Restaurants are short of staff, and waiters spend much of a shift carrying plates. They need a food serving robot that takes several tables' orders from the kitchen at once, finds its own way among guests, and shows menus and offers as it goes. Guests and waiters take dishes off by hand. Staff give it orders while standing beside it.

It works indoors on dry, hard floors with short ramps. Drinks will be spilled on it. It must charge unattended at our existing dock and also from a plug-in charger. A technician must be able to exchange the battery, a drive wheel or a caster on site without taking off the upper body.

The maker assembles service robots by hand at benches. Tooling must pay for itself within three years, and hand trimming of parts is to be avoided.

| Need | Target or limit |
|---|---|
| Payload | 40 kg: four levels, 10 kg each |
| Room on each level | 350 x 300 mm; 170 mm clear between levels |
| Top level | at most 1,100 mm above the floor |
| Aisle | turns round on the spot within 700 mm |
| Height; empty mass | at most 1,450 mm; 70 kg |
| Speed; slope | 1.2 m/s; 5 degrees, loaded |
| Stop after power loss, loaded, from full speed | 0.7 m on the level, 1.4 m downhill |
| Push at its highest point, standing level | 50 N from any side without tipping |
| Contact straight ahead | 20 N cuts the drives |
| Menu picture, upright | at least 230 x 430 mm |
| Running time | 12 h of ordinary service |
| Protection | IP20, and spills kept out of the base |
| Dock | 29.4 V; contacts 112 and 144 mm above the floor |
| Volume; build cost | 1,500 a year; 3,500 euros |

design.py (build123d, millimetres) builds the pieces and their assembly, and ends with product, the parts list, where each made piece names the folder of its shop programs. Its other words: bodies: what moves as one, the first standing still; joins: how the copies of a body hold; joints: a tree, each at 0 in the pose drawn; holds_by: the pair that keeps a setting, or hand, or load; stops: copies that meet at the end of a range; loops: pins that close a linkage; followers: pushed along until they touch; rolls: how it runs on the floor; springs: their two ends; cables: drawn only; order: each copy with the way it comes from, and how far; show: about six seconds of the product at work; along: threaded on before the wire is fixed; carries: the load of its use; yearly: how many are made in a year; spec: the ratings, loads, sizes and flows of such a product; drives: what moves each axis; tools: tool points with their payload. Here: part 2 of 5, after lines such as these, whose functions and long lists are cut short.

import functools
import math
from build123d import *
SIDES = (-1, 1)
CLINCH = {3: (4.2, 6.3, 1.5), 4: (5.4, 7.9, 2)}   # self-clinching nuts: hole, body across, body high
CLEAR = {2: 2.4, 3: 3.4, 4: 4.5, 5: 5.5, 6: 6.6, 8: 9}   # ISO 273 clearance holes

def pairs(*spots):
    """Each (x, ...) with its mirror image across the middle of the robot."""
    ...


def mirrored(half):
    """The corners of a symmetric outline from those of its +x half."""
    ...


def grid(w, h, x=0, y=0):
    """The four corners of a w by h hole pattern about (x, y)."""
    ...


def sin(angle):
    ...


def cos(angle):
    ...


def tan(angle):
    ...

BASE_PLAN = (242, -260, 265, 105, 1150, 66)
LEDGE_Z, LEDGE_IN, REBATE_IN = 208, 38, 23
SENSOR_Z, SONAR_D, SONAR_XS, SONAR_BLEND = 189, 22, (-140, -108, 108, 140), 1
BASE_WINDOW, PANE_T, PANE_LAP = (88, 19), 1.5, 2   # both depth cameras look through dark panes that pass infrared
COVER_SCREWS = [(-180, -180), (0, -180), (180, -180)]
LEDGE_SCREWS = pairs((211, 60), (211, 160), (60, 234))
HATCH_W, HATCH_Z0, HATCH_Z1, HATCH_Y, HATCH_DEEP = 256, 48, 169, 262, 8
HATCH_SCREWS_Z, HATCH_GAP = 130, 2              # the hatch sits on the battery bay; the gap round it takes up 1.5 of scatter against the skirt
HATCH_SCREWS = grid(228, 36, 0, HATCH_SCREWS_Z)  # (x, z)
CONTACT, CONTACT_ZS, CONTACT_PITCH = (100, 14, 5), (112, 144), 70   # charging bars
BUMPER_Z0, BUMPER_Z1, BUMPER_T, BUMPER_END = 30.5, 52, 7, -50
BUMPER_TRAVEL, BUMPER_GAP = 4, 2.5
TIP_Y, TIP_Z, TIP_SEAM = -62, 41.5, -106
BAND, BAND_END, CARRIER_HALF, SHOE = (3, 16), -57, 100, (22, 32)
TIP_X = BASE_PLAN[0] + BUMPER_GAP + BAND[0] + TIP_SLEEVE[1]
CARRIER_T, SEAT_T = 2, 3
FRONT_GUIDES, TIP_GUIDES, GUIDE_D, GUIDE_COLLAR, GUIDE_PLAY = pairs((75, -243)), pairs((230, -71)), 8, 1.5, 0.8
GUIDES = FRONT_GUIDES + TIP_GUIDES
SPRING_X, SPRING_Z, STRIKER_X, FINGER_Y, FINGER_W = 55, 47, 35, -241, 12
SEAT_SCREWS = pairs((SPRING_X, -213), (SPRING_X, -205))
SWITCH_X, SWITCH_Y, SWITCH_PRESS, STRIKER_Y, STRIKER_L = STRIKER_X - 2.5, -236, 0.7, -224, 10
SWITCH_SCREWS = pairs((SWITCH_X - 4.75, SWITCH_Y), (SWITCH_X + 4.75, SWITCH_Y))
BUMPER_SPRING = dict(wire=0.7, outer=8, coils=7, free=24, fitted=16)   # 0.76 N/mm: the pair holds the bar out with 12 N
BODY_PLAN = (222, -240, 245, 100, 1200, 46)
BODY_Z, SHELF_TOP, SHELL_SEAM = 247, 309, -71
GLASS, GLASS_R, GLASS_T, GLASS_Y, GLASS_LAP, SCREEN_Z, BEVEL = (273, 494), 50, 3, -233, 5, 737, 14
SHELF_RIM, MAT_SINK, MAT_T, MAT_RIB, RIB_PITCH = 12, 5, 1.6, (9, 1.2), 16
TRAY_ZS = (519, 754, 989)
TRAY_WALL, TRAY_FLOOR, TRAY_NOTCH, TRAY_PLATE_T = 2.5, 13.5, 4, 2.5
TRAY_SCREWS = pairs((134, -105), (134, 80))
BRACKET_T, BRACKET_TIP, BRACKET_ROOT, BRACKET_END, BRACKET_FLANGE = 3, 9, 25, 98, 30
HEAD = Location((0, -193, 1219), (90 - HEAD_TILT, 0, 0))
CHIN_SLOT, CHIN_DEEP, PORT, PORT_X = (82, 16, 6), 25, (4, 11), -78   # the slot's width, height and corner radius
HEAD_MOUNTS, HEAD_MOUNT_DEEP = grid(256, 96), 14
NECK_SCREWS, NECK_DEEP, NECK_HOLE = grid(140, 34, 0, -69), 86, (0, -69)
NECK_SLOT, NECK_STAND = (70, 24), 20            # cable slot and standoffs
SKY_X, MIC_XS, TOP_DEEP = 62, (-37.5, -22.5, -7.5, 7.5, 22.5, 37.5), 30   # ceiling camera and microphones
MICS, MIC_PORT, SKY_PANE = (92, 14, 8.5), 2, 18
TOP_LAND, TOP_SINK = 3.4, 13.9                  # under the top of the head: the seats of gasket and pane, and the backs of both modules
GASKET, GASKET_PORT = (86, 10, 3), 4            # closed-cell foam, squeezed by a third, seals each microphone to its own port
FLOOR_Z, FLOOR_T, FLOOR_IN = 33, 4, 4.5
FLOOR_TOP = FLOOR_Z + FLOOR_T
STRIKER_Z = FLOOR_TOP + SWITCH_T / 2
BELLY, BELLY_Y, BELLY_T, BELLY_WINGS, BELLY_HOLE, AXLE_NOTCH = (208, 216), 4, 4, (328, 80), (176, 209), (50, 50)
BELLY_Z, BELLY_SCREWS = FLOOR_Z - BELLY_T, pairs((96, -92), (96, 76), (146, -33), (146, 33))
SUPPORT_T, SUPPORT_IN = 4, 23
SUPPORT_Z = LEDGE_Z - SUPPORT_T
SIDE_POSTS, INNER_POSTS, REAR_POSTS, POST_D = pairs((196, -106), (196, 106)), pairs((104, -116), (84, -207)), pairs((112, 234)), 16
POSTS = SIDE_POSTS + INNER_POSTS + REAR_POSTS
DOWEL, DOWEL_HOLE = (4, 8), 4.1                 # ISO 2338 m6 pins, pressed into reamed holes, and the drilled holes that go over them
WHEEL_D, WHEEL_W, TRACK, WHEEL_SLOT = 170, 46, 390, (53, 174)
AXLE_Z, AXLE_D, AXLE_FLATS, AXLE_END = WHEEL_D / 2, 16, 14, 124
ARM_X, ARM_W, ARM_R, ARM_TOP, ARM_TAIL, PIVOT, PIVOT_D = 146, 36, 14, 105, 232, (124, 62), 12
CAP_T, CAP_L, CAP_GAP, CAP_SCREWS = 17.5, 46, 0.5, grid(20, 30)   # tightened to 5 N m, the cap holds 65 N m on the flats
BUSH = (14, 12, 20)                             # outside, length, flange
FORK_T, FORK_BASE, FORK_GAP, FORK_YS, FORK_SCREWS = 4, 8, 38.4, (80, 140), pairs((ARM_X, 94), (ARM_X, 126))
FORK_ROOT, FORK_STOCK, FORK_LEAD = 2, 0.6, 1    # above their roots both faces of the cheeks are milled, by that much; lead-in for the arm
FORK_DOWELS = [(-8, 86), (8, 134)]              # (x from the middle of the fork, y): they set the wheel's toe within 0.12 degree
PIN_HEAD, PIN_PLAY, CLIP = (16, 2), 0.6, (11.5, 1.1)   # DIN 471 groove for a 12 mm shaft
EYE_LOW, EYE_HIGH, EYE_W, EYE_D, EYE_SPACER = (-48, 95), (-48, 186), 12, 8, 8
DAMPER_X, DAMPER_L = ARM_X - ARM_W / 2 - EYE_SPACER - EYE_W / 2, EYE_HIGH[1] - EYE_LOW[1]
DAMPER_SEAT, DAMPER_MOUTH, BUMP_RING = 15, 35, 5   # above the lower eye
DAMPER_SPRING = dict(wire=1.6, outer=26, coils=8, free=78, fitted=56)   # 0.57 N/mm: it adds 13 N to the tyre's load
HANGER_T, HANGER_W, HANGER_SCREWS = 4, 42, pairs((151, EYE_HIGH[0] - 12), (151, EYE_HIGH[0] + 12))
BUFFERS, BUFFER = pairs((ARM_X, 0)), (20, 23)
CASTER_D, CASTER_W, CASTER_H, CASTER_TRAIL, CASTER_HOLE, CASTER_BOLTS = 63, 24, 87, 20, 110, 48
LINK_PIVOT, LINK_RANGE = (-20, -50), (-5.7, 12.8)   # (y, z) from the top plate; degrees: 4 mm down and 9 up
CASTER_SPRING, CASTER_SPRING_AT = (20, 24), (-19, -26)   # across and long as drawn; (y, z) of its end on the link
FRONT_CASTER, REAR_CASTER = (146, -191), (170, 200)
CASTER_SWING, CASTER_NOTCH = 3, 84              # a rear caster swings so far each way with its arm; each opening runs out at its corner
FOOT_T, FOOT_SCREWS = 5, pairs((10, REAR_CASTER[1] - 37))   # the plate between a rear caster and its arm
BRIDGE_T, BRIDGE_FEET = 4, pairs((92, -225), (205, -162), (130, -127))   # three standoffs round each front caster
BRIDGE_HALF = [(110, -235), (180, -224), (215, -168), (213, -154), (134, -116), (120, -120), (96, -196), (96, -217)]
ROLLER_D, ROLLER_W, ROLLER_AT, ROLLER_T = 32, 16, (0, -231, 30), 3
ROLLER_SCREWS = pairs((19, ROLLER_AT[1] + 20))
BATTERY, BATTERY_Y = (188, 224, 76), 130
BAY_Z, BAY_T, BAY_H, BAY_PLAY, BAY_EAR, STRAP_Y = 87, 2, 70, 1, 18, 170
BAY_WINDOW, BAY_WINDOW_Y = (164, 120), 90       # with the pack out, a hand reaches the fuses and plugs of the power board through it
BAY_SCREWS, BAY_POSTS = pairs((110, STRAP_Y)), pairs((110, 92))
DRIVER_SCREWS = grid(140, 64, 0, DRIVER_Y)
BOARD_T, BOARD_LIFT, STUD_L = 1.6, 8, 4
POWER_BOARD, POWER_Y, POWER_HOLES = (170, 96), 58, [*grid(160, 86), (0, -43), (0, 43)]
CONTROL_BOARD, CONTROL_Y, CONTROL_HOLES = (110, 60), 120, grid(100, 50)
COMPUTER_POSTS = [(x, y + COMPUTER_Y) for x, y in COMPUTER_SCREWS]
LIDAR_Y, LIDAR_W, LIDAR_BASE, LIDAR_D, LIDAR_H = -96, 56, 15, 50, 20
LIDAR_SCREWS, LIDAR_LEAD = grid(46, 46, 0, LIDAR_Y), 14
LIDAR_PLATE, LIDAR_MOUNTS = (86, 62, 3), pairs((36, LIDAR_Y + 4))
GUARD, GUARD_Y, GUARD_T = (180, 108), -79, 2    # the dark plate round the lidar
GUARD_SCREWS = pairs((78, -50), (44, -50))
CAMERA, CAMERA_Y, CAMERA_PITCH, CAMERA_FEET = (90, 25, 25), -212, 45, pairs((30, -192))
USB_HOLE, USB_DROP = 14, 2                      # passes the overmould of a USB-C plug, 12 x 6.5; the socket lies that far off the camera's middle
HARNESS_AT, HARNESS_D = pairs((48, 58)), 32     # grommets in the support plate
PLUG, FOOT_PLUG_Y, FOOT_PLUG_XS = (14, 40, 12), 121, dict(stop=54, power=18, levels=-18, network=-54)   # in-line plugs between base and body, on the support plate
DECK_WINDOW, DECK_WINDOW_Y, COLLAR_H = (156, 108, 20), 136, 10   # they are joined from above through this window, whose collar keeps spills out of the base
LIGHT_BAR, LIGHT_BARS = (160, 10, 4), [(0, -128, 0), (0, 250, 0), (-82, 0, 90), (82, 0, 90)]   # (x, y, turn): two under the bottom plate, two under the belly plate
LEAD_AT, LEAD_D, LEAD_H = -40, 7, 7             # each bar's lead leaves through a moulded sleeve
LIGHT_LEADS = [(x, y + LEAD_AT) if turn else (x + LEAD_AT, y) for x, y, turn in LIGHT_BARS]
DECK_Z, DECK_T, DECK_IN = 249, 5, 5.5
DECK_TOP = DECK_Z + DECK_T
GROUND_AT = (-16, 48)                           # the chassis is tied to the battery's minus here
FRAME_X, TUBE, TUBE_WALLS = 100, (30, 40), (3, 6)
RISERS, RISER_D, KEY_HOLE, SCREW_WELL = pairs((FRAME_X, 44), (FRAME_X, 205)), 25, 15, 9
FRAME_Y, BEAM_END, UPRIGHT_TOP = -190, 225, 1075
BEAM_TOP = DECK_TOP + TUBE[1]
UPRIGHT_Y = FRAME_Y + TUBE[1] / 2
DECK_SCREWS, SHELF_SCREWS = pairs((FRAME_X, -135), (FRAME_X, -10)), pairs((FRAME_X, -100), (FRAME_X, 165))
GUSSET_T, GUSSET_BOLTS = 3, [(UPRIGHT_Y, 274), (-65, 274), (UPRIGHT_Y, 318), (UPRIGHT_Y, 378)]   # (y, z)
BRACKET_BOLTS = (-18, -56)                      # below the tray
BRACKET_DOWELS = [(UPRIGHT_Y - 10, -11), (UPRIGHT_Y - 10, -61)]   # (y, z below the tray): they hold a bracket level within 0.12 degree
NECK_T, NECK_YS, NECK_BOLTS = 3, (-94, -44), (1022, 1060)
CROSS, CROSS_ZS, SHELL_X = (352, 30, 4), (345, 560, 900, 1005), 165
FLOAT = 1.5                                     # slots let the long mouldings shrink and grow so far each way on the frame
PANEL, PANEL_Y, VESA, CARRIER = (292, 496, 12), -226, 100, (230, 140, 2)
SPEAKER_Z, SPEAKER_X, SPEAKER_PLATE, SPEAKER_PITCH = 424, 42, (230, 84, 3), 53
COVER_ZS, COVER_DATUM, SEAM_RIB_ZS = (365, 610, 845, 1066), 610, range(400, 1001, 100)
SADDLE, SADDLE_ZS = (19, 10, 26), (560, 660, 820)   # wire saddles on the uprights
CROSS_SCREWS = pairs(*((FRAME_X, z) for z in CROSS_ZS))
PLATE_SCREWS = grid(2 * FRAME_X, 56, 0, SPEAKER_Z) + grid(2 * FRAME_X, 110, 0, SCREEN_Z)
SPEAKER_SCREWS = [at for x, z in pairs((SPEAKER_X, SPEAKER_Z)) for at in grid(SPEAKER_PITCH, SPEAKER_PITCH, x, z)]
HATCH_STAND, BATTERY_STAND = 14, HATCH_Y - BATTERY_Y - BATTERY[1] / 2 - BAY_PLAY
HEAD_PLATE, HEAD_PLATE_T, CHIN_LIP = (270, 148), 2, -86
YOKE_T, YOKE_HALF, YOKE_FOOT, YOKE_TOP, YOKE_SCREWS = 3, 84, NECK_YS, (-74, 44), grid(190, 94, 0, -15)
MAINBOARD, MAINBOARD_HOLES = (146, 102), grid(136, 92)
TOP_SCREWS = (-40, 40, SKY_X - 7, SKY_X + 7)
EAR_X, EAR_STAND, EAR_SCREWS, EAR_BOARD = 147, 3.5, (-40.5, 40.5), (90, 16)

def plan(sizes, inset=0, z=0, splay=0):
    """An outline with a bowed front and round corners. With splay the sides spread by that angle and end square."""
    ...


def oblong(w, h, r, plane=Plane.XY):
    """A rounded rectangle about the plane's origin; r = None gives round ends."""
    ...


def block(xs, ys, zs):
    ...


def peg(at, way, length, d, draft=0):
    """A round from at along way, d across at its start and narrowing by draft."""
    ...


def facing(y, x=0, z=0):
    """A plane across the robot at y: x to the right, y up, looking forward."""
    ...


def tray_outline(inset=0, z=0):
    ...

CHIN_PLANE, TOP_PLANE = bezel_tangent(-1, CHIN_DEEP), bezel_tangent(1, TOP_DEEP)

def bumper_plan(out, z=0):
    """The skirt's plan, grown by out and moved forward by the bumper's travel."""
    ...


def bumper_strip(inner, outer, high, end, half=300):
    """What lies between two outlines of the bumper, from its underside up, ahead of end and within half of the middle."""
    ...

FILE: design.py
# ---------------------------------------------------------------- sheet metal

def fold(at, out, up, wide, t, angle=90):
    """A bend of inside radius t. It starts at the point at on the sheet's outer face, runs on along out and turns toward up."""
    at, out, up = Vector(at), Vector(out), Vector(up)
    along = out.cross(up)
    corners = [at + along * (k * wide / 2) + up * rise for k, rise in ((-1, 0), (1, 0), (1, t), (-1, t))]
    return Solid.revolve(Face(Wire.make_polygon(corners)), angle, Axis(at + up * 2 * t, along))


def lip(at, out, up, wide, t, high, r=2):
    """A fold with a flange whose end stands high above the sheet's outer face."""
    at, out, up = Vector(at), Vector(out), Vector(up)
    wall = Plane(at + out * 2 * t + up * 2 * t, x_dir=out.cross(up), z_dir=-out)
    with BuildSketch(wall) as flange:
        Rectangle(wide, high - 2 * t, align=(Align.CENTER, Align.MIN))
        if r:
            fillet(flange.vertices().group_by(Axis.Y)[-1], r)
    return [fold(at, out, up, wide, t), Solid.extrude(flange.sketch.face(), -out * t)]


def drilled(spots, d, z0, z1):
    return [peg((x, y, z0), (0, 0, 1), z1 - z0, d) for x, y in spots]


def fork_dowels():
    return [(side * ARM_X + x, y) for side in SIDES for x, y in FORK_DOWELS]


def make_bottom_plate():
    """The datum of the base. The dowels' holes are reamed."""
    with BuildPart() as plate:
        with BuildSketch():
            add(Face(plan(BASE_PLAN, FLOOR_IN)))
            with Locations(*pairs(FRONT_CASTER)):
                Circle(CASTER_HOLE / 2, mode=Mode.SUBTRACT)
            with Locations(*pairs(REAR_CASTER)):
                SlotOverall(CASTER_HOLE + 2 * CASTER_SWING, CASTER_HOLE, rotation=90, mode=Mode.SUBTRACT)
            with Locations(*(Location((side * x, y), side * turn) for (x, y), turn in ((FRONT_CASTER, 12), (REAR_CASTER, 152)) for side in SIDES)):
                Rectangle(CASTER_NOTCH, CASTER_HOLE, align=(Align.CENTER, Align.MAX), mode=Mode.SUBTRACT)
            with Locations(*pairs((TRACK / 2, 0))):
                RectangleRounded(*WHEEL_SLOT, 8, mode=Mode.SUBTRACT)
            with Locations(*pairs((ARM_X + 2, 0))):
                RectangleRounded(AXLE_NOTCH[0] + 4, AXLE_NOTCH[1], 4, mode=Mode.SUBTRACT)
            with Locations((0, BELLY_Y + 0.5)):
                RectangleRounded(*BELLY_HOLE, 6, mode=Mode.SUBTRACT)
            with Locations(ROLLER_AT[:2]):
                RectangleRounded(ROLLER_W + 8, ROLLER_D + 3, 3, mode=Mode.SUBTRACT)
            with Locations(*pairs((SPRING_X, FINGER_Y))):
                RectangleRounded(FINGER_W + 3, BUMPER_TRAVEL + 6, 1.5, mode=Mode.SUBTRACT)
            with Locations(*pairs((STRIKER_X, STRIKER_Y + BUMPER_TRAVEL))):
                RectangleRounded(FINGER_W + 3, BUMPER_TRAVEL + 10, 1.5, mode=Mode.SUBTRACT)
            with Locations(*((x, 155) for x in range(-30, 31, 12))):
                SlotOverall(50, 5, rotation=90, mode=Mode.SUBTRACT)
        extrude(amount=FLOOR_T)
        for spots, d in ((POSTS, CLEAR[5]), (FORK_SCREWS + BRIDGE_FEET, CLEAR[6]), (BAY_POSTS + BAY_SCREWS + COMPUTER_POSTS, CLEAR[4]), (LIGHT_LEADS[:2], LEAD_D), (fork_dowels(), DOWEL[0]),
                         (ROLLER_SCREWS, 5), (BELLY_SCREWS + GUIDES, 4), (SEAT_SCREWS, 3), (SWITCH_SCREWS, 2)):
            add(drilled(spots, d, 0, FLOOR_T), mode=Mode.SUBTRACT)
    return plate.part


def make_belly_plate():
    """Service plate, and heat sink of the motor driver and the hottest converter."""
    with BuildPart() as plate:
        with BuildSketch() as shape:
            with Locations((0, BELLY_Y)):
                Rectangle(*BELLY)
            Rectangle(*BELLY_WINGS)
            fillet(shape.vertices(), 8)
        extrude(amount=BELLY_T)
        board = [(x, y + POWER_Y) for x, y in POWER_HOLES]
        for spots, d in ((BELLY_SCREWS, CLEAR[4]), (BUFFERS, CLEAR[6]), (LIGHT_LEADS[2:], LEAD_D), (DRIVER_SCREWS, 4), (board, 3)):
            add(drilled(spots, d, 0, BELLY_T), mode=Mode.SUBTRACT)
    return plate.part


def make_support_plate():
    """Top of the chassis. Loaded, at 2 g with the casters' springs near their stops, it bears 165 MPa beside the front risers, hence its grade.."""
    with BuildPart() as plate:
        with BuildSketch():
            add(Face(plan(BASE_PLAN, SUPPORT_IN)))
            with Locations(*pairs((125, -165))):
                RectangleRounded(60, 50, 12, mode=Mode.SUBTRACT)
            with Locations((0, LIDAR_Y)):
                RectangleRounded(LIDAR_W + 1, LIDAR_W + 1, 4.5, mode=Mode.SUBTRACT)
            with Locations(*pairs((150, 155))):
                RectangleRounded(50, 60, 12, mode=Mode.SUBTRACT)
            with Locations((0, 190)):
                RectangleRounded(120, 50, 12, mode=Mode.SUBTRACT)
        extrude(amount=SUPPORT_T)
        board = [(x, y + CONTROL_Y) for x, y in CONTROL_HOLES]
        for spots, d in ((POSTS, CLEAR[5]), (RISERS, CLEAR[8]), (CAMERA_FEET + HANGER_SCREWS, CLEAR[4]), (HARNESS_AT, HARNESS_D),
                         (LEDGE_SCREWS + LIDAR_MOUNTS + [GROUND_AT], 4), (COVER_SCREWS + GUARD_SCREWS + board, 3)):
            add(drilled(spots, d, 0, SUPPORT_T), mode=Mode.SUBTRACT)
    return plate.part


def make_lidar_plate():
    """Holds the lidar up in its window of the support plate, which locates it.."""
    w, length, t = LIDAR_PLATE
    with BuildPart() as plate:
        with BuildSketch():
            with Locations((0, LIDAR_Y)):
                RectangleRounded(w, length, 5)
        extrude(amount=t)
        for spots, d in ((LIDAR_MOUNTS, CLEAR[4]), (LIDAR_SCREWS, 3), ([(0, LIDAR_Y)], LIDAR_LEAD)):
            add(drilled(spots, d, 0, t), mode=Mode.SUBTRACT)
    return plate.part


def deck_window(grow=0, z=0):
    w, length, r = DECK_WINDOW
    return oblong(w + 2 * grow, length + 2 * grow, r + grow, Plane((0, DECK_WINDOW_Y, z)))


def make_deck():
    """Floor of the upper body and ceiling of the lidar gap."""
    with BuildPart() as deck:
        extrude(Face(plan(BODY_PLAN, DECK_IN)), DECK_T, dir=(0, 0, 1))
        extrude(Face(deck_window()), DECK_T, dir=(0, 0, 1), mode=Mode.SUBTRACT)
        for spots, d in ((RISERS, CLEAR[8]), (DECK_SCREWS, CLEAR[5])):
            add(drilled(spots, d, 0, DECK_T), mode=Mode.SUBTRACT)
    return deck.part


def front_caster_bolts():
    return [hole for x, y in pairs(FRONT_CASTER) for hole in grid(CASTER_BOLTS, CASTER_BOLTS, x, y)]


def rear_caster_bolts(way):
    """The outer (1) or inner (-1) pair, with x outward from the middle of the arm. The inner pair passes the foot and goes into the arm."""
    x, y = REAR_CASTER
    return [(x - ARM_X + way * CASTER_BOLTS / 2, y + end * CASTER_BOLTS / 2) for end in SIDES]


def make_caster_bridge():
    """Carries the two front casters, which seat on z = 0, on six standoffs.."""
    with BuildPart() as bridge:
        with BuildSketch() as shape:
            Polygon(*mirrored(BRIDGE_HALF), align=None)
            fillet(shape.vertices(), 6)
        extrude(amount=BRIDGE_T)
        add(drilled(front_caster_bolts(), 5, 0, BRIDGE_T) + drilled(BRIDGE_FEET, CLEAR[6], 0, BRIDGE_T), mode=Mode.SUBTRACT)
    return bridge.part


def make_caster_foot():
    """Takes a rear caster under the tail of a swing arm."""
    (x, y), front = REAR_CASTER, FOOT_SCREWS[0][1] - 9
    with BuildPart() as foot:
        with BuildSketch():
            with Locations((-ARM_W / 2 - 1, front)):
                RectangleRounded(x - ARM_X + ARM_W / 2 + 1 + ARM_TAIL - y, ARM_TAIL - front, 4, align=(Align.MIN, Align.MIN))
        extrude(amount=FOOT_T)
        for spots, d in ((rear_caster_bolts(1), 5), (rear_caster_bolts(-1), CLEAR[5]), (FOOT_SCREWS, CLEAR[6])):
            add(drilled(spots, d, 0, FOOT_T), mode=Mode.SUBTRACT)
    return foot.part


def make_damper_hanger():
    """Angle under the support plate for the damper's upper eye, whose spacer bears on x = 0.."""
    t, drop, face = HANGER_T, SUPPORT_Z - EYE_HIGH[1], ARM_X - ARM_W / 2
    with BuildPart() as hanger:
        with BuildSketch() as flange:
            with Locations((2 * t, 0)):
                Rectangle(26, HANGER_W, align=(Align.MIN, Align.CENTER))
            fillet(flange.vertices().group_by(Axis.X)[-1], 4)
        extrude(amount=-t)
        add(lip((2 * t, 0, 0), (-1, 0, 0), (0, 0, -1), HANGER_W, t, drop + 11, 10))
        add(peg((0, 0, -drop), (1, 0, 0), t, 6.2), mode=Mode.SUBTRACT)
        add(drilled([(x - face, y - EYE_HIGH[0]) for x, y in HANGER_SCREWS if x > 0], 4, -t, 0), mode=Mode.SUBTRACT)
    return hanger.part


def make_battery_bay():
    """The pack slides into it from the rear."""
    t, (w, length, _) = BAY_T, BATTERY
    flat, front, rear = w / 2 + BAY_PLAY - t, BATTERY_Y - length / 2 + t, HATCH_Y - HATCH_STAND - 2 * t
    first, second, gap = BAY_POSTS[0][1], BAY_SCREWS[0][1], BAY_EAR / 2 + 3
    with BuildPart() as bay:
        with BuildSketch():
            with Locations((0, (front + rear) / 2)):
                Rectangle(2 * flat, rear - front)
            with Locations((0, BAY_WINDOW_Y)):
                RectangleRounded(*BAY_WINDOW, 10, mode=Mode.SUBTRACT)
            with Locations((0, first), (0, second)):
                RectangleRounded(2 * BAY_SCREWS[1][0] + 16, BAY_EAR, 4)
        extrude(amount=t)
        add(lip((0, front, 0), (0, -1, 0), (0, 0, 1), 60, t, 22))
        for side in SIDES:
            for y0, y1 in ((front + 4, first - gap), (first + gap, second - gap), (second + gap, rear)):
                add(lip((side * flat, (y0 + y1) / 2, 0), (side, 0, 0), (0, 0, 1), y1 - y0, t, BAY_H + 4, 0 if y1 == rear else 5))
            add(lip((side * (flat + t), rear, HATCH_SCREWS_Z - BAY_Z), (0, 1, 0), (side, 0, 0), 54, t, 28, 4))
        add(drilled(BAY_SCREWS + BAY_POSTS, CLEAR[4], 0, t), mode=Mode.SUBTRACT)
        add([peg((x, rear, z - BAY_Z), (0, 1, 0), 2 * t, CLINCH[4][0]) for x, z in HATCH_SCREWS], mode=Mode.SUBTRACT)
    return bay.part


def make_battery_strap():
    """Keeps the pack down."""
    t, high, flat = BAY_T, BATTERY[2] + BAY_PLAY, BATTERY[0] / 2 + BAY_PLAY - BAY_T
    with BuildPart() as strap:
        add(block((-flat, flat), (-BAY_EAR / 2, BAY_EAR / 2), (high, high + t)))
        for side in SIDES:
            add(lip((side * flat, 0, high + t), (side, 0, 0), (0, 0, -1), BAY_EAR, t, high - t, 0))
            add(lip((side * (flat + t), 0, 2 * t), (0, 0, -1), (side, 0, 0), BAY_EAR, t, 23, 4))
        add(drilled([(x, 0) for x, _ in BAY_SCREWS], CLEAR[4], 0, t), mode=Mode.SUBTRACT)
    return strap.part


def camera_holes():
    """(x, drop, diameter) of the holes behind a depth camera: two for its screws, one for its plug."""
    return [*pairs((CAMERA_PITCH / 2, 0, CLEAR[3])), (0, USB_DROP, USB_HOLE)]


def make_camera_bracket():
    """Hangs the lower depth camera from the support plate."""
    t, y = 2, CAMERA_FEET[0][1]
    with BuildPart() as bracket:
        add(block((-40, 40), (CAMERA_Y + 2 * t, y + 9), (-t, 0)))
        add(lip((0, CAMERA_Y + 2 * t, 0), (0, -1, 0), (0, 0, -1), 80, t, SUPPORT_Z - SENSOR_Z + 12, 4))
        add(drilled(CAMERA_FEET, CLINCH[4][0], -t, 0), mode=Mode.SUBTRACT)
        add([peg((x, CAMERA_Y, SENSOR_Z - SUPPORT_Z - drop), (0, 1, 0), t, d) for x, drop, d in camera_holes()], mode=Mode.SUBTRACT)
    return bracket.part


def make_bumper_band():
    """Flat bar, bent to the skirt's plan, that backs the rubber all the way round.."""
    with BuildPart() as band:
        add(bumper_strip(BUMPER_GAP, BUMPER_GAP + BAND[0], BAND[1], BAND_END))
        add([peg((side * TIP_X, TIP_Y, TIP_Z), (-side, 0, 0), 5, 3) for side in SIDES], mode=Mode.SUBTRACT)
    return band.part


def make_bumper_carrier():
    """Slides under the bottom plate. Two fingers press the springs, and two on tongues carry the switches' set screws.."""
    t, root = CARRIER_T, FINGER_Y - 2 * CARRIER_T
    fingers, strikers = pairs((SPRING_X, root)), pairs((STRIKER_X, STRIKER_Y - t))
    with BuildPart() as carrier:
        with BuildSketch(Plane.XY.offset(BUMPER_Z0)):
            add(Face(bumper_plan(BUMPER_GAP)))
            add(Face(bumper_plan(-23)), mode=Mode.SUBTRACT)
            Rectangle(2 * CARRIER_HALF, 300, align=(Align.CENTER, Align.MAX), mode=Mode.INTERSECT)
            with Locations(*FRONT_GUIDES):
                Circle(10)
            # The ends of these slots are the stops.
            with Locations(*((x, y - BUMPER_TRAVEL / 2) for x, y in FRONT_GUIDES)):
                SlotOverall(GUIDE_D + BUMPER_TRAVEL, GUIDE_D + GUIDE_PLAY, rotation=90, mode=Mode.SUBTRACT)
            with Locations(*strikers):
                Rectangle(FINGER_W, 24, align=(Align.CENTER, Align.MAX))
            with Locations(*fingers):
                Rectangle(FINGER_W + 5, 20, align=(Align.CENTER, Align.MIN), mode=Mode.SUBTRACT)
            with Locations((0, ROLLER_AT[1] - BUMPER_TRAVEL)):
                RectangleRounded(ROLLER_W + 12, ROLLER_D + 4, 3, mode=Mode.SUBTRACT)
        extrude(amount=t)
        for x, y in fingers:
            add(lip((x, y, BUMPER_Z0), (0, 1, 0), (0, 0, 1), FINGER_W, t, SPRING_Z + 6 - BUMPER_Z0))
        for x, y in strikers:
            add(lip((x, y, BUMPER_Z0), (0, 1, 0), (0, 0, 1), FINGER_W, t, STRIKER_Z + 5 - BUMPER_Z0))
            add(peg((x, y, STRIKER_Z), (0, 1, 0), 2 * t, 3), mode=Mode.SUBTRACT)
        add([peg((x, root, SPRING_Z), (0, 1, 0), 2 * t, 4.2) for x, in pairs((SPRING_X,))], mode=Mode.SUBTRACT)
    return carrier.part


def make_bumper_shoe():
    """Guides a tip of the band, which lies along its +x edge. Its slot, about the origin, is a little longer than the carrier's.."""
    with BuildPart() as shoe:
        with BuildSketch():
            with Locations((BASE_PLAN[0] + BUMPER_GAP - TIP_GUIDES[1][0], 0)):
                Rectangle(*SHOE, align=(Align.MAX, Align.CENTER))
            SlotOverall(GUIDE_D + BUMPER_TRAVEL + 1, GUIDE_D + GUIDE_PLAY, rotation=90, mode=Mode.SUBTRACT)
        extrude(amount=CARRIER_T)
    return shoe.part


def make_spring_seat():
    """Angle behind a bumper spring."""
    t, face = SEAT_T, FINGER_Y + BUMPER_SPRING["fitted"]
    holes = [(0, y) for x, y in SEAT_SCREWS if x > 0]
    with BuildPart() as seat:
        add(block((-7, 7), (face + 2 * t, holes[1][1] + 5), (0, t)))
        add(lip((0, face + 2 * t, 0), (0, -1, 0), (0, 0, 1), 14, t, SPRING_Z + 6 - FLOOR_TOP))
        add(drilled(holes, CLEAR[3], 0, t), mode=Mode.SUBTRACT)
        add(peg((0, face, SPRING_Z - FLOOR_TOP), (0, 1, 0), t, 3), mode=Mode.SUBTRACT)
    return seat.part


def make_lidar_guard():
    with BuildPart() as guard:
        with BuildSketch():
            with Locations((0, GUARD_Y)):
                RectangleRounded(*GUARD, 8)
            with Locations((0, LIDAR_Y)):
                RectangleRounded(LIDAR_W + 2, LIDAR_W + 2, 5, mode=Mode.SUBTRACT)
        extrude(amount=GUARD_T)
        add(drilled(GUARD_SCREWS, CLEAR[3], 0, GUARD_T), mode=Mode.SUBTRACT)
    return guard.part


def make_charging_bar():
    with BuildPart() as bar:
        with BuildSketch():
            SlotOverall(*CONTACT[:2])
        extrude(amount=CONTACT[2])
        add(drilled(pairs((CONTACT_PITCH / 2, 0)), 4, 0, CONTACT[2]), mode=Mode.SUBTRACT)
    return bar.part


def make_gusset():
    """Joins an upright to a beam."""
    y0, y1, z0, z1 = FRAME_Y, FRAME_Y + TUBE[1], DECK_TOP + 2, BEAM_TOP - 2
    far, top = GUSSET_BOLTS[1][0] + 15, GUSSET_BOLTS[3][1] + 14
    with BuildPart() as gusset:
        with BuildSketch() as shape:
            Polygon((y0, z0), (far, z0), (far, z1), (y1, z1), (y1, top), (y0, top), align=None)
            fillet(shape.vertices(), 8)
        extrude(amount=GUSSET_T)
        add(drilled(GUSSET_BOLTS, CLEAR[6], 0, GUSSET_T), mode=Mode.SUBTRACT)
    return gusset.part


def make_backing_plate():
    """Leads the pull of two bolts into an upright's thick walls."""
    pitch = NECK_BOLTS[1] - NECK_BOLTS[0]
    with BuildPart() as plate:
        with BuildSketch():
            RectangleRounded(TUBE[1], pitch + 20, 4)
        extrude(amount=GUSSET_T)
        add(drilled([(0, side * pitch / 2) for side in SIDES], CLEAR[6], 0, GUSSET_T), mode=Mode.SUBTRACT)
    return plate.part


def make_tray_bracket(side=1):
    """The wedge under a tray. Its web lies on the upright at x = 0, its flange under the tray at z = 0."""
    t, y0, y1, low = BRACKET_T, FRAME_Y, FRAME_Y + TUBE[1], BRACKET_BOLTS[1] - 11
    face = FRAME_X + TUBE[0] / 2
    with BuildPart() as bracket:
        with BuildSketch(Plane.YZ) as web:
            Polygon((y0, -2 * t), (y0, low), (y1 - 6, low), (y1 + 2, -BRACKET_ROOT), (BRACKET_END - 3, -BRACKET_TIP), (BRACKET_END, -2 * t), align=None)
            fillet([v for v in web.vertices() if v.Y < -BRACKET_TIP - 1], 4)
        extrude(amount=t)
        add(lip((0, (y0 + BRACKET_END) / 2, -2 * t), (0, 0, 1), (1, 0, 0), BRACKET_END - y0, t, BRACKET_FLANGE, 6))
        add([peg((0, UPRIGHT_Y, z), (1, 0, 0), t, CLEAR[6]) for z in BRACKET_BOLTS] + [peg((0, y, z), (1, 0, 0), t, DOWEL_HOLE) for y, z in BRACKET_DOWELS], mode=Mode.SUBTRACT)
        add(drilled([(x - face, y) for x, y in TRAY_SCREWS if x > 0], CLEAR[5], -t, 0), mode=Mode.SUBTRACT)
        if side < 0:
            mirror(about=Plane.YZ, mode=Mode.REPLACE)
    return bracket.part


def make_left_tray_bracket():
    return make_tray_bracket(1)


def make_right_tray_bracket():
    return make_tray_bracket(-1)


def make_tray_plate():
    with BuildPart() as plate:
        extrude(Face(tray_outline(TRAY_WALL + 0.4)), TRAY_PLATE_T, dir=(0, 0, 1))
        add(drilled(TRAY_SCREWS, CLEAR[5], 0, TRAY_PLATE_T), mode=Mode.SUBTRACT)
    return plate.part


def make_cross_member():
    """Carries the column's shell."""
    length, high, t = CROSS
    with BuildPart() as bar:
        with BuildSketch():
            RectangleRounded(length, high, 3)
            with Locations(*pairs((SHELL_X, 0))):
                SlotOverall(4.2 + 2 * FLOAT, 4.2, rotation=90, mode=Mode.SUBTRACT)
        extrude(amount=t)
        add(drilled(pairs((FRAME_X, 0)), CLEAR[5], 0, t), mode=Mode.SUBTRACT)
    return bar.part


def make_display_carrier():
    """VESA 100 plate across the uprights."""
    w, h, t = CARRIER
    with BuildPart() as plate:
        with BuildSketch():
            RectangleRounded(w, h, 8)
            RectangleRounded(70, 70, 10, mode=Mode.SUBTRACT)
        extrude(amount=t)
        add(drilled(grid(VESA, VESA), CLEAR[4], 0, t), mode=Mode.SUBTRACT)
        add(drilled([(x, z - SCREEN_Z) for x, z in PLATE_SCREWS[4:]], CLEAR[5], 0, t), mode=Mode.SUBTRACT)
    return plate.part


def make_speaker_plate():
    w, h, t = SPEAKER_PLATE
    with BuildPart() as plate:
        with BuildSketch():
            RectangleRounded(w, h, 8)
        extrude(amount=t)
        for spots, d in ((pairs((SPEAKER_X, SPEAKER_Z)), 61), (SPEAKER_SCREWS, 3), (PLATE_SCREWS[:4], CLEAR[5])):
            add(drilled([(x, z - SPEAKER_Z) for x, z in spots], d, 0, t), mode=Mode.SUBTRACT)
    return plate.part

def make_neck():
    """A channel between the uprights whose sloping web carries the head."""
    t, (y0, y1), half = NECK_T, NECK_YS, FRAME_X - TUBE[0] / 2
    flat, root = half - 2 * t, -NECK_DEEP - 2 * t

    def in_head(y, z):
        at = (HEAD.inverse() * Pos(0, y, z)).position
        return at.Y, at.Z

    with BuildPart() as neck:
        with BuildSketch(Plane.XY.offset(-NECK_DEEP)):
            with Locations(NECK_HOLE):
                Rectangle(2 * flat, y1 - y0)
                SlotOverall(*NECK_SLOT, mode=Mode.SUBTRACT)
        extrude(amount=-t)
        for side in SIDES:
            add(fold((side * flat, (y0 + y1) / 2, -NECK_DEEP), (side, 0, 0), (0, 0, -1), y1 - y0, t))
            with BuildSketch(Plane.YZ.offset(side * half)):
                foot = NECK_BOLTS[0] - 13
                Polygon((y0, root), (y0, root - 3), in_head(UPRIGHT_Y - 18, foot), in_head(UPRIGHT_Y + 18, foot), (y1, root - 3), (y1, root), align=None)
                with Locations(*(in_head(UPRIGHT_Y, z) for z in NECK_BOLTS)):
                    Circle(CLEAR[6] / 2, mode=Mode.SUBTRACT)
            extrude(amount=t, dir=(-side, 0, 0))
        add(drilled(NECK_SCREWS, CLEAR[5], -NECK_DEEP - t, -NECK_DEEP), mode=Mode.SUBTRACT)
    return neck.part


def make_head_carrier():
    """Carries the mainboard, with a lip for the chin camera and one along the top of the head for the microphones."""
    t, top, seat = HEAD_PLATE_T, -HEAD_MOUNT_DEEP, TOP_PLANE.offset(-TOP_SINK)
    middle, wide, angle = 14, 124, seat.y_dir.get_angle(Vector(0, 1, 0))
    corner, setback = (top - seat.origin.Z) / sin(angle), 2 * t * tan(angle / 2)
    knee = seat.origin.Y - corner * cos(angle) - setback
    with BuildPart() as carrier:
        with BuildSketch(Plane.XY.offset(top)):
            RectangleRounded(*HEAD_PLATE, 14)
            for x, y, across in ((0, CHIN_LIP + 2 * t, 80), (middle, knee, wide)):
                with Locations((x, y / 2)):
                    Rectangle(across, abs(y))
            RectangleRounded(100, 60, 10, mode=Mode.SUBTRACT)
        extrude(amount=-t)
        add([*lip((0, CHIN_LIP + 2 * t, top), (0, -1, 0), (0, 0, -1), 80, t, CHIN_DEEP + top + 12, 3), fold((middle, knee, top), (0, 1, 0), (0, 0, -1), wide, t, angle)])
        with BuildSketch(seat) as flange:
            with Locations((middle, setback - corner)):
                Rectangle(wide, corner - setback + 8, align=(Align.CENTER, Align.MIN))
            fillet(flange.vertices().group_by(Axis.Y)[-1], 3)
            with Locations(*((x, 0) for x in TOP_SCREWS)):
                Circle(CLEAR[3] / 2, mode=Mode.SUBTRACT)
        extrude(amount=-t)
        add(drilled(HEAD_MOUNTS + YOKE_SCREWS, CLEAR[3], top - t, top) + drilled(MAINBOARD_HOLES, CLINCH[3][0], top - t, top), mode=Mode.SUBTRACT)
        add([peg((x, CHIN_LIP, -CHIN_DEEP - drop), (0, 1, 0), t, d) for x, drop, d in camera_holes()], mode=Mode.SUBTRACT)
    return carrier.part


def make_head_yoke():
    """Leads a push on the head from its carrier to the neck, so that the rear shell is only a cover."""
    t, (y0, y1), (top0, top1), base = YOKE_T, YOKE_FOOT, YOKE_TOP, NECK_STAND - NECK_DEEP
    flat, low, high = YOKE_HALF - 2 * t, base + 2 * t, -HEAD_MOUNT_DEEP - HEAD_PLATE_T - 2 * t
    with BuildPart() as yoke:
        with BuildSketch(Plane.XY.offset(base)):
            with Locations(NECK_HOLE):
                Rectangle(2 * flat, y1 - y0)
                SlotOverall(*NECK_SLOT, mode=Mode.SUBTRACT)
        extrude(amount=t)
        for side in SIDES:
            add(fold((side * flat, (y0 + y1) / 2, base), (side, 0, 0), (0, 0, 1), y1 - y0, t))
            with BuildSketch(Plane.YZ.offset(side * YOKE_HALF)):
                Polygon((y0, low), (y1, low), (y1, low + 7), (top1, high - 7), (top1, high), (top0, high), (top0, high - 7), (y0, low + 7), align=None)
            extrude(amount=t, dir=(-side, 0, 0))
            add(lip((side * (YOKE_HALF - t), (top0 + top1) / 2, high), (0, 0, 1), (side, 0, 0), top1 - top0, t, 22, 4))
        add(drilled(NECK_SCREWS, CLEAR[5], base, base + t) + drilled(YOKE_SCREWS, 3, high + t, high + 2 * t), mode=Mode.SUBTRACT)
    return yoke.part


def make_pane(w, h, r=None):
    outline = oblong(w - 0.6, h - 0.6, r)
    with BuildPart() as pane:
        extrude(Face(outline), PANE_T, dir=(0, 0, 1))
    return pane.part


def make_base_pane():
    return make_pane(*BASE_WINDOW)


def make_chin_pane():
    return make_pane(*CHIN_SLOT)


def make_ceiling_pane():
    """Closes the top of the head over the ceiling camera."""
    with BuildPart() as pane:
        with BuildSketch():
            Circle(SKY_PANE / 2 - 0.3)
        extrude(amount=PANE_T)
    return pane.part


def make_microphone_gasket():
    with BuildPart() as gasket:
        with BuildSketch():
            RectangleRounded(*GASKET[:2], 2)
            with Locations(*((x, 0) for x in MIC_XS)):
                Circle(GASKET_PORT / 2, mode=Mode.SUBTRACT)
        extrude(amount=GASKET[2])
    return gasket.part


# ---------------------------------------------------------------- sawn, milled and turned pieces

def tube_bore():
    return TUBE[0] - 2 * TUBE_WALLS[0], TUBE[1] - 2 * TUBE_WALLS[1]


def frame_tube(length):
    """The frame's extrusion along z. Its two narrow walls are thick enough to tap."""
    with BuildPart() as tube:
        with BuildSketch():
            Rectangle(*TUBE)
            Rectangle(*tube_bore(), mode=Mode.SUBTRACT)
        extrude(amount=length)
    return tube.part


def upright_holes():
    """(start, way, depth, diameter) of each hole, from the upright's foot."""
    (w, h), wall = TUBE, TUBE_WALLS[1]
    bolts = [z for _, z in GUSSET_BOLTS[2:]] + [z + drop for z in TRAY_ZS for drop in BRACKET_BOLTS] + list(NECK_BOLTS)
    return [*(((w / 2, 0, z - BEAM_TOP), (-1, 0, 0), w, CLEAR[6]) for z in bolts),
            *(((0, -h / 2, z - BEAM_TOP), (0, 1, 0), wall, 5) for x, z in CROSS_SCREWS + PLATE_SCREWS if x > 0),
            *(((0, h / 2, z - BEAM_TOP), (0, -1, 0), wall, 4) for z in COVER_ZS)]


def beam_holes():
    """The same from the beam's front end; its underside is +y."""
    (w, h), wall = TUBE, TUBE_WALLS[1]
    return [*(((w / 2, 0, y - FRAME_Y), (-1, 0, 0), w, CLEAR[6]) for y, _ in GUSSET_BOLTS[:2]),
            *(((0, h / 2, y - FRAME_Y), (0, -1, 0), wall, d) for spots, d in ((DECK_SCREWS, 5), (RISERS, CLEAR[8])) for x, y in spots if x > 0),
            *(((0, -h / 2, y - FRAME_Y), (0, 1, 0), wall, d) for spots, d in ((SHELF_SCREWS, 4), (RISERS, KEY_HOLE)) for x, y in spots if x > 0)]


def upright_dowels():
    """The same for the tray brackets' dowels, in both side walls, so that one piece serves left and right."""
    return [((side * TUBE[0] / 2, y - UPRIGHT_Y, z + drop - BEAM_TOP), (-side, 0, 0), TUBE_WALLS[0], DOWEL[0]) for z in TRAY_ZS for y, drop in BRACKET_DOWELS for side in SIDES]


def make_upright():
    with BuildPart() as upright:
        add(frame_tube(UPRIGHT_TOP - BEAM_TOP))
        add([peg(*hole) for hole in upright_holes() + upright_dowels()], mode=Mode.SUBTRACT)
    return upright.part


def make_beam():
    with BuildPart() as beam:
        add(frame_tube(BEAM_END - FRAME_Y))
        add([peg(*hole) for hole in beam_holes()], mode=Mode.SUBTRACT)
    return beam.part


def fork_section(stock=0):
    """(x, z) corners of the pivot fork's channel, with so much stock left on its cheeks."""
    inner, outer, high, root = FORK_GAP / 2, FORK_GAP / 2 + FORK_T, PIVOT[1] + ARM_R - FLOOR_TOP, FORK_BASE + FORK_ROOT
    cheek = [(outer + stock, high), (inner + FORK_LEAD, high), (inner - stock, high - FORK_LEAD - stock)]
    if not stock:
        cheek = [(outer + FORK_STOCK, root), (outer, root), *cheek, (inner, root)]
    return mirrored([(outer + FORK_STOCK, 0), *cheek, (inner - FORK_STOCK, root), (inner - FORK_STOCK - FORK_ROOT, FORK_BASE)])


def fork_holes():
    """(start, way, depth, diameter) of the holes in its base, and of the pin's, which is reamed through both cheeks in one go."""
    spots = [*((0, y, 6) for x, y in FORK_SCREWS if x > 0), *((x, y, DOWEL_HOLE) for x, y in FORK_DOWELS)]
    wide = FORK_GAP + 2 * FORK_T
    return [((x, y, 0), (0, 0, 1), FORK_BASE, d) for x, y, d in spots], [((-wide / 2, PIVOT[0], PIVOT[1] - FLOOR_TOP), (1, 0, 0), wide, PIVOT_D)]


def make_pivot_fork():
    """Holds the swing arm's pin."""
    with BuildPart() as fork:
        with BuildSketch(facing(FORK_YS[1])):
            Polygon(*fork_section(), align=None)
        extrude(amount=FORK_YS[1] - FORK_YS[0])
        add([peg(*hole) for holes in fork_holes() for hole in holes], mode=Mode.SUBTRACT)
    return fork.part


def arm_outline():
    """Side view of the swing arm, in (y, z): a straight bar with a keel that reaches down to its pivot."""
    (y, z), (eye, _), nose, seat = PIVOT, EYE_LOW, (ARM_TOP - AXLE_Z) / 2, CASTER_H + FOOT_T
    keel = [(y - 70, AXLE_Z), (y - 8, z - ARM_R), (y + 12, z - ARM_R), (y + 20, seat)]
    with BuildSketch() as side:
        with BuildLine():
            Polyline((eye, AXLE_Z), *keel, (ARM_TAIL, seat), (ARM_TAIL, ARM_TOP), (eye, ARM_TOP))
            ThreePointArc((eye, ARM_TOP), (eye - nose, AXLE_Z + nose), (eye, AXLE_Z))
        make_face()
        fillet([side.vertices().sort_by_distance(knee)[0] for knee in keel], 11)
        fillet(side.vertices().group_by(Axis.X)[-1], 2)
    return side.sketch.face()


def make_swing_arm():
    """One piece for both sides. Its z is the robot's x."""
    with BuildPart() as arm:
        extrude(arm_outline(), ARM_W / 2, both=True)
        add(drilled([PIVOT], BUSH[0], -ARM_W, ARM_W) + drilled([EYE_LOW], 6, -ARM_W, ARM_W), mode=Mode.SUBTRACT)
        chamfer([e for e in arm.edges().filter_by(GeomType.CIRCLE) if abs(e.radius - BUSH[0] / 2) < 0.01], 0.8)
        # The axle's flats bear on the floor of this seat and on the cap's.
        add(block((-AXLE_D / 2 - 0.1, AXLE_D / 2 + 0.1), (AXLE_Z, AXLE_Z + AXLE_FLATS / 2), (-ARM_W, ARM_W)), mode=Mode.SUBTRACT)
        add([peg((y, AXLE_Z, x), (0, 1, 0), ARM_TOP - AXLE_Z, d) for spots, d in ((CAP_SCREWS + FOOT_SCREWS, 6), (rear_caster_bolts(-1), 5)) for x, y in spots], mode=Mode.SUBTRACT)
    return arm.part


def make_axle_cap():
    with BuildPart() as cap:
        Box(ARM_W, CAP_L, CAP_T, align=(Align.CENTER, Align.CENTER, Align.MAX))
        add(block((-ARM_W, ARM_W), (-AXLE_D / 2 - 0.1, AXLE_D / 2 + 0.1), (CAP_GAP - AXLE_FLATS / 2, 0)), mode=Mode.SUBTRACT)
        add(drilled(CAP_SCREWS, CLEAR[6], -CAP_T, 0), mode=Mode.SUBTRACT)
    return cap.part


def turned(*corners):
    """A round piece about z from the (radius, z) corners of its section."""
    with BuildPart() as piece:
        with BuildSketch(Plane.XZ):
            Polygon(*corners, align=None)
        revolve(axis=Axis.Z)
    return piece.part


def pin_sizes():
    """Radius of the pivot pin (f7 in its bushes), where its groove starts, and its length under the head."""
    groove = FORK_GAP + 2 * FORK_T + PIN_PLAY
    return PIVOT_D / 2 - 0.015, groove, groove + CLIP[1] + 2.3


def make_pivot_pin():
    (r, groove, length), (head, thick), (root, wide) = pin_sizes(), PIN_HEAD, CLIP
    return turned((0, -thick), (head / 2 - 0.5, -thick), (head / 2, 0.5 - thick), (head / 2, 0), (r, 0), (r, groove), (root / 2, groove), (root / 2, groove + wide),
                  (r, groove + wide), (r, length - 0.8), (r - 0.8, length), (0, length))


def post_hole(thread):
    """Depth of the full diameter of a post's tapped hole."""
    return 2 * thread + 8


def make_post():
    r, length, deep, core = POST_D / 2, SUPPORT_Z - FLOOR_TOP, post_hole(5), 2.1
    cone, tap = core / tan(59), deep - 3
    return turned((2.5, 0), (r - 0.5, 0), (r, 0.5), (r, length - 0.5), (r - 0.5, length), (2.5, length), (2.5, length - tap), (core, length - tap), (core, length - deep),
                  (0, length - deep - cone), (0, deep + cone), (core, deep), (core, tap), (2.5, tap))


def make_riser():
    r, length = RISER_D / 2, DECK_Z - LEDGE_Z
    return turned((4, 0), (r - 0.5, 0), (r, 0.5), (r, length - 0.5), (r - 0.5, length), (4, length))


def make_bumper_guide():
    """A collared bush: the carrier slides between its collar and the bottom plate."""
    high = FLOOR_Z - BUMPER_Z0
    return turned((2.1, 0), (2.1, -high - GUIDE_COLLAR), (7, -high - GUIDE_COLLAR), (7, -high), (GUIDE_D / 2, -high), (GUIDE_D / 2, 0))


def make_spring(wire, outer, fitted, **_):
    """The room that a coil spring takes when fitted; the coiler makes its turns."""
    return turned((outer / 2 - wire, 0), (outer / 2, 0), (outer / 2, fitted), (outer / 2 - wire, fitted))


def make_damper_spring():
    return make_spring(**DAMPER_SPRING)


def make_bumper_spring():
    return make_spring(**BUMPER_SPRING)


# ---------------------------------------------------------------- circuit boards

def bare_board(size, holes, d):
    with BuildPart() as board:
        with BuildSketch():
            Rectangle(*size)
        extrude(amount=BOARD_T)
        add(drilled(holes, d, 0, BOARD_T), mode=Mode.SUBTRACT)
    return board.part


def make_power_board():
    return bare_board(POWER_BOARD, POWER_HOLES, 3.2)


def make_control_board():
    return bare_board(CONTROL_BOARD, CONTROL_HOLES, 3.2)


def make_light_board():
    return bare_board(EAR_BOARD, [(x, 0) for x in EAR_SCREWS], 2.7)


# ---------------------------------------------------------------- bought pieces

BUTTON_HEADS = {3: (5.7, 1.65, 2), 4: (7.6, 2.2, 2.5), 5: (9.5, 2.75, 3), 6: (10.5, 3.3, 4)}   # ISO 7380: across, high, key
CAP_HEADS = {2: (3.8, 2, 1.5), 3: (5.5, 3, 2.5), 6: (10, 6, 5), 8: (13, 8, 6)}                 # ISO 4762
PAN_HEADS = {2.2: (4.2, 1.8, 1.3), 2.9: (5.5, 2.4, 1.8), 3.5: (6.6, 2.9, 2.2)}                 # screws for plastics


@functools.cache
def make_screw(name):
    """A screw by its standard name. Its head bears on z = 0."""
    kind, size = name.split()
    d, length = map(float, size.lstrip("M").split("x"))
    across, high, key = {"ISO7380": BUTTON_HEADS, "ISO4762": CAP_HEADS, "TAPPING": PAN_HEADS}[kind][d]
    tip, point = (0.1 * d, 0.8 * d) if kind == "TAPPING" else (0.38 * d, 0.12 * d)
    crown = {"ISO7380": [(0.5, 0.15), (0.45, 0.4), (0.3, 0.85), (0.26, 1)], "ISO4762": [(0.5, 0.9), (0.45, 1)], "TAPPING": [(0.5, 0.58), (0.33, 1)]}[kind]
    with BuildPart() as screw:
        add(turned((0, -length), (tip, -length), (d / 2, point - length), (d / 2, 0), (across / 2, 0), *((r * across, z * high) for r, z in crown), (0, high)))
        with BuildSketch(Plane.XY.offset(high)):
            RegularPolygon(key / 2, 6, major_radius=False)
        extrude(amount=-0.55 * high, mode=Mode.SUBTRACT)
    return screw.part


def make_set_screw():
    """ISO 4026, M3. Its top face lies on z = 0."""
    with BuildPart() as screw:
        add(turned((0, -STRIKER_L), (1, -STRIKER_L), (1.5, 0.5 - STRIKER_L), (1.5, 0), (0, 0)))
        with BuildSketch():
            RegularPolygon(0.75, 6, major_radius=False)
        extrude(amount=-2, mode=Mode.SUBTRACT)
    return screw.part


def make_shoulder_screw():
    """ISO 7379, shoulder 8 x 20, M6."""
    shoulder = EYE_W + EYE_SPACER
    with BuildPart() as screw:
        add(turned((0, -11), (2.4, -11), (3, -10.4), (3, 0), (EYE_D / 2 - 0.015, 0), (EYE_D / 2 - 0.015, shoulder), (6.5, shoulder), (6.5, shoulder + 5.5), (0, shoulder + 5.5)))
        with BuildSketch(Plane.XY.offset(shoulder + 5.5)):
            RegularPolygon(2, 6, major_radius=False)
        extrude(amount=-3.3, mode=Mode.SUBTRACT)
    return screw.part


def hexagon(flats, high, bore):
    with BuildPart() as nut:
        with BuildSketch():
            RegularPolygon(flats / 2, 6, major_radius=False)
            Circle(bore / 2, mode=Mode.SUBTRACT)
        extrude(amount=high)
    return nut.part


def ring(bore, outside, z0, z1):
    return turned((bore / 2, z0), (outside / 2, z0), (outside / 2, z1), (bore / 2, z1))


def make_lock_nut():
    with BuildPart() as nut:
        add(hexagon(10, 5.2, 6))
        add(turned((3, 5.2), (4.7, 5.2), (4, 7), (3, 7)))
    return nut.part


def make_board_standoff():
    with BuildPart() as standoff:
        add(hexagon(5.5, BOARD_LIFT, 3))
        add(peg((0, 0, -STUD_L), (0, 0, 1), STUD_L + 1.5, 3))
    return standoff.part


def make_bush():
    outside, length, flange = BUSH
    return turned((PIVOT_D / 2, 1), (flange / 2, 1), (flange / 2, 0), (outside / 2, 0), (outside / 2, 1.6 - length), (outside / 2 - 0.2, 1 - length), (PIVOT_D / 2, 1 - length))


def make_dowel():
    d, length = DOWEL
    return turned((0, 0), (d / 2 - 0.4, 0), (d / 2, 0.4), (d / 2, length - 0.4), (d / 2 - 0.4, length), (0, length))


def make_grommet():
    r, t = HARNESS_D / 2, SUPPORT_T
    return turned((r - 3, 2), (r + 3, 2), (r + 3, 0), (r, 0), (r, -t), (r + 1.2, -t), (r - 0.5, -t - 3), (r - 3, -t - 3))


def make_deck_collar():
    """Rubber edge profile with a raised lip, laid round the deck's window. The deck's top lies on z = 0."""
    with BuildPart() as collar:
        for grow, z0, z1 in ((1.2, -DECK_T - 1.5, -DECK_T), (0, -DECK_T, COLLAR_H), (3, 0, 2)):
            extrude(Face(deck_window(grow, z0)), z1 - z0, dir=(0, 0, 1))
        extrude(Face(deck_window(-3)), COLLAR_H, both=True, mode=Mode.SUBTRACT)
    return collar.part


def make_inline_plug():
    """Plug and socket, mated along y, with their latch; the adhesive clip lies on z = 0."""
    w, length, high = PLUG
    with BuildPart() as plug:
        add(block((-w / 2, w / 2), (-length / 2, 4), (0, high)))
        add(block((1.5 - w / 2, w / 2 - 1.5), (4, length / 2), (1.5, high - 1.5)))
        add(block((-2.5, 2.5), (-2, 14), (high - 1.5, high + 1.5)))
    return plug.part


def make_edge_trim():
    """Rubber lining for the cable slot in a 3 mm sheet that lies on z = 0."""
    w, h = NECK_SLOT
    with BuildPart() as trim:
        for grow, z0, z1 in ((4, -1, 0), (0, 0, NECK_T), (4, NECK_T, NECK_T + 1)):
            with BuildSketch(Plane.XY.offset(z0)):
                SlotOverall(w + grow, h + grow)
                SlotOverall(w - 3, h - 3, mode=Mode.SUBTRACT)
            extrude(amount=z1 - z0)
    return trim.part


def make_saddle():
    """Wire saddle on a square adhesive foot; the cables run along y."""
    w, length, high = SADDLE
    with BuildPart() as saddle:
        add(cased((w, w, 1.5), 2))
        with BuildSketch(facing(0, z=high / 2)):
            RectangleRounded(w, high, 1.4)
            RectangleRounded(w - 3, high - 3, 1, mode=Mode.SUBTRACT)
        extrude(amount=length / 2, both=True)
    return saddle.part


def make_bung(well, floor, length):
    """A tapered bung, 0.4 larger than a well of the shelf that is so wide at the height floor. Its top lies on z = 0."""
    top = well / 2 + (SHELF_TOP - MAT_SINK - floor) * tan(3) + 0.2
    return turned((0, -length), (top - length * tan(3), -length), (top, 0), (top - 2, 0), (top - 2.4, 2 - length), (0, 2 - length))


def make_light_bar():
    with BuildPart() as bar:
        add(cased(LIGHT_BAR, 1))
        add(peg((LEAD_AT, 0, LIGHT_BAR[2]), (0, 0, 1), LEAD_H, LEAD_D - 0.6))
    return bar.part


def make_ring_terminal():
    with BuildPart() as terminal:
        with BuildSketch():
            Circle(4)
            Rectangle(14, 4, align=(Align.MIN, Align.CENTER))
            Circle(2.15, mode=Mode.SUBTRACT)
        extrude(amount=0.8)
        add(peg((8, 0, 2.2), (1, 0, 0), 8, 4.4))
    return terminal.part


def make_motor_stator():
    """The hub motor's fixed part, with the brake inside it: z = 0 is the middle of the tyre and the hollow axle points to +z."""
    seat, end = TRACK / 2 - ARM_X - ARM_W / 2, TRACK / 2 - AXLE_END
    r = AXLE_D / 2
    with BuildPart() as stator:
        add(turned((0, -19), (r, -19), (r, -12), (52, -12), (52, 12), (r, 12), (r, 24), (12, 24), (12, seat), (r, seat), (r, end - 1), (r - 1, end), (4.5, end), (4.5, 14), (0, 14)))
        add([block((-10, 10), (side * AXLE_FLATS / 2, side * 10), (seat, end)) for side in SIDES], mode=Mode.SUBTRACT)
    return stator.part


def make_motor_rotor():
    r, half = AXLE_D / 2 + 0.05, WHEEL_W / 2
    with BuildPart() as rotor:
        add(turned((0, -half), (22, -half), (28, -half + 3), (58, -half + 3), (60, -half + 1), (64, -half + 1), (64, half - 1), (60, half - 1), (58, half - 3), (28, half - 3),
                   (22, half), (r, half), (r, 12.5), (53, 12.5), (53, -12.5), (r, -12.5), (r, -19.5), (0, -19.5)))
        for z, way in ((half - 3, 1), (3 - half, -1)):
            add([peg((48 * cos(a), 48 * sin(a), z), (0, 0, way), 2, 7) for a in range(0, 360, 60)])
    return rotor.part


def make_tyre():
    r, half = WHEEL_D / 2, WHEEL_W / 2
    grooves = [(r - deep, z + off) for z in (-9, 9) for deep, off in ((0, -1.5), (2.5, -1), (2.5, 1), (0, 1.5))]
    return turned((64, 1 - half), (r - 8, -half), (r - 2.5, 2 - half), (r, 7 - half), *grooves, (r, half - 7), (r - 2.5, half - 2), (r - 8, half), (64, half - 1))


def damper_eye(z):
    with BuildPart() as eye:
        with BuildSketch(Plane.YZ):
            with Locations((0, z)):
                Circle(9)
                Circle(EYE_D / 2 + 0.02, mode=Mode.SUBTRACT)
        extrude(amount=EYE_W / 2 - 0.15, both=True)
    return eye.part


def make_damper_rod():
    """The lower eye is the origin."""
    with BuildPart() as rod:
        add(damper_eye(0))
        add(turned((0, 7), (4.5, 7), (4.5, 9), (8, DAMPER_SEAT - 3), (3, DAMPER_SEAT - 3), (3, 58), (0, 58)))
    return rod.part


def make_damper_body():
    seat = DAMPER_SEAT + DAMPER_SPRING["fitted"]
    with BuildPart() as body:
        add(damper_eye(DAMPER_L))
        add(turned((3.03, DAMPER_MOUTH), (8.5, DAMPER_MOUTH), (8.5, seat - 3), (9.5, seat - 3), (9.5, seat), (14, seat), (14, seat + 3), (5, seat + 5), (4.5, DAMPER_L - 7), (0, DAMPER_L - 7), (0, 75), (3.03, 75)))
    return body.part


def make_damper_seat():
    """The slotted collar that goes in under the spring."""
    with BuildPart() as seat:
        add(ring(6.1, 28, DAMPER_SEAT - 3, DAMPER_SEAT))
        add(block((-3.05, 3.05), (0, -15), (0, DAMPER_SEAT)), mode=Mode.SUBTRACT)
    return seat.part


def make_bump_ring():
    return ring(6, 16, DAMPER_SEAT, DAMPER_SEAT + BUMP_RING)


def make_buffer():
    d, high = BUFFER
    return turned((3, 0), (d / 2, 0), (d / 2, high), (0, high), (0, 7), (3, 7))


def make_caster_plate():
    """The top plate seats on z = 0; the wheel trails toward +y."""
    with BuildPart() as plate:
        with BuildSketch():
            RectangleRounded(60, 60, 5)
        extrude(amount=-2)
        add(turned((0, -2), (20, -2), (20, -6), (5, -6), (5, -12.2), (8, -12.2), (8, -14), (0, -14)))
        add(drilled(grid(CASTER_BOLTS, CASTER_BOLTS), 6.2, -2, 0), mode=Mode.SUBTRACT)
    return plate.part


def make_caster_fork():
    """The swivelling housing: two cheeks with the link's pin, and a front wall for the spring."""
    (y, z), (d, length), (seat, level), inner = LINK_PIVOT, CASTER_SPRING, CASTER_SPRING_AT, CASTER_W / 2 + 3.8
    wall, low = seat - length, level - d / 2 - 1
    with BuildPart() as fork:
        add(ring(10.1, 42, -12.1, -6.05))
        add([block((-inner - 2, inner + 2), (wall - 3, -9), (-12.1, -9.6)), block((-inner, inner), (wall - 3, wall), (low, -12))])
        for side in SIDES:
            with BuildSketch(Plane.YZ.offset(side * inner)) as cheek:
                Polygon((wall - 3, -9.6), (wall - 3, low), (y - 6, z - 7), (y + 7, z - 7), (12, -9.6), align=None)
                fillet(cheek.vertices().group_by(Axis.Y)[0], 6)
            extrude(amount=side * 2)
        add(peg((-inner - 2.5, y, z), (1, 0, 0), 2 * inner + 5, 6))   # riveted nearly flush, so that the screws pass it
    return fork.part


def make_caster_link():
    """A bell crank round the wheel: its tail carries the axle, its web presses the spring."""
    (y, z), (seat, level), axle, inner = LINK_PIVOT, CASTER_SPRING_AT, CASTER_D / 2 - CASTER_H, CASTER_W / 2 + 1.5
    top = level + CASTER_SPRING[0] / 2
    with BuildPart() as link:
        for side in SIDES:
            with BuildSketch(Plane.YZ.offset(side * inner)) as cheek:
                Polygon((y - 7, z - 7), (CASTER_TRAIL + 8, axle - 8), (CASTER_TRAIL + 8, axle + 5), (seat + 5, top), (seat, top), (seat, z + 11), (y - 7, z + 4), align=None)
                fillet(cheek.vertices().sort_by(Axis.Y)[:3], 5)
                with Locations(LINK_PIVOT):
                    Circle(3.04, mode=Mode.SUBTRACT)
            extrude(amount=side * 2)
        add([block((-inner, inner), (seat, seat + 3), (top - CASTER_SPRING[0], top)), peg((-inner - 4, CASTER_TRAIL, axle), (1, 0, 0), 2 * inner + 8, 6)])
    return link.part


def small_wheel(d, wide):
    r, half = d / 2, wide / 2
    return turned((3.04, -half - 1), (8, -half - 1), (9, 3 - half), (r - 9, 3 - half), (r - 8, -half), (r - 3, -half), (r, 4 - half), (r, half - 4), (r - 3, half), (r - 8, half),
                  (r - 9, half - 3), (9, half - 3), (8, half + 1), (3.04, half + 1))


def make_roller_bracket():
    """Lies on the bottom plate behind the roller and reaches down through it."""
    t, inner, axle = ROLLER_T, ROLLER_W / 2 + 1.5, ROLLER_AT[2] - FLOOR_TOP
    top, holes = axle + ROLLER_D / 2 + 2, [(x, y - ROLLER_AT[1]) for x, y in ROLLER_SCREWS]
    x, y = holes[1]
    with BuildPart() as bracket:
        add(block((1 - inner - t, inner + t - 1), (-9, y + 9), (top, top + t)))
        for side in SIDES:
            cheek = (side * inner, side * (inner + t - 1))
            add([block(cheek, (-9, 9), (axle - 7, top)), block(cheek, (9, y + 9), (0, top)), block((cheek[1], side * (x + 7)), (y - 9, y + 9), (0, t))])
        add(drilled(holes, CLEAR[5], 0, t), mode=Mode.SUBTRACT)
    return bracket.part


def cased(size, r):
    """A case with round upright corners, standing on z = 0."""
    with BuildPart() as case:
        with BuildSketch():
            RectangleRounded(*size[:2], r)
        extrude(amount=size[2])
    return case.part
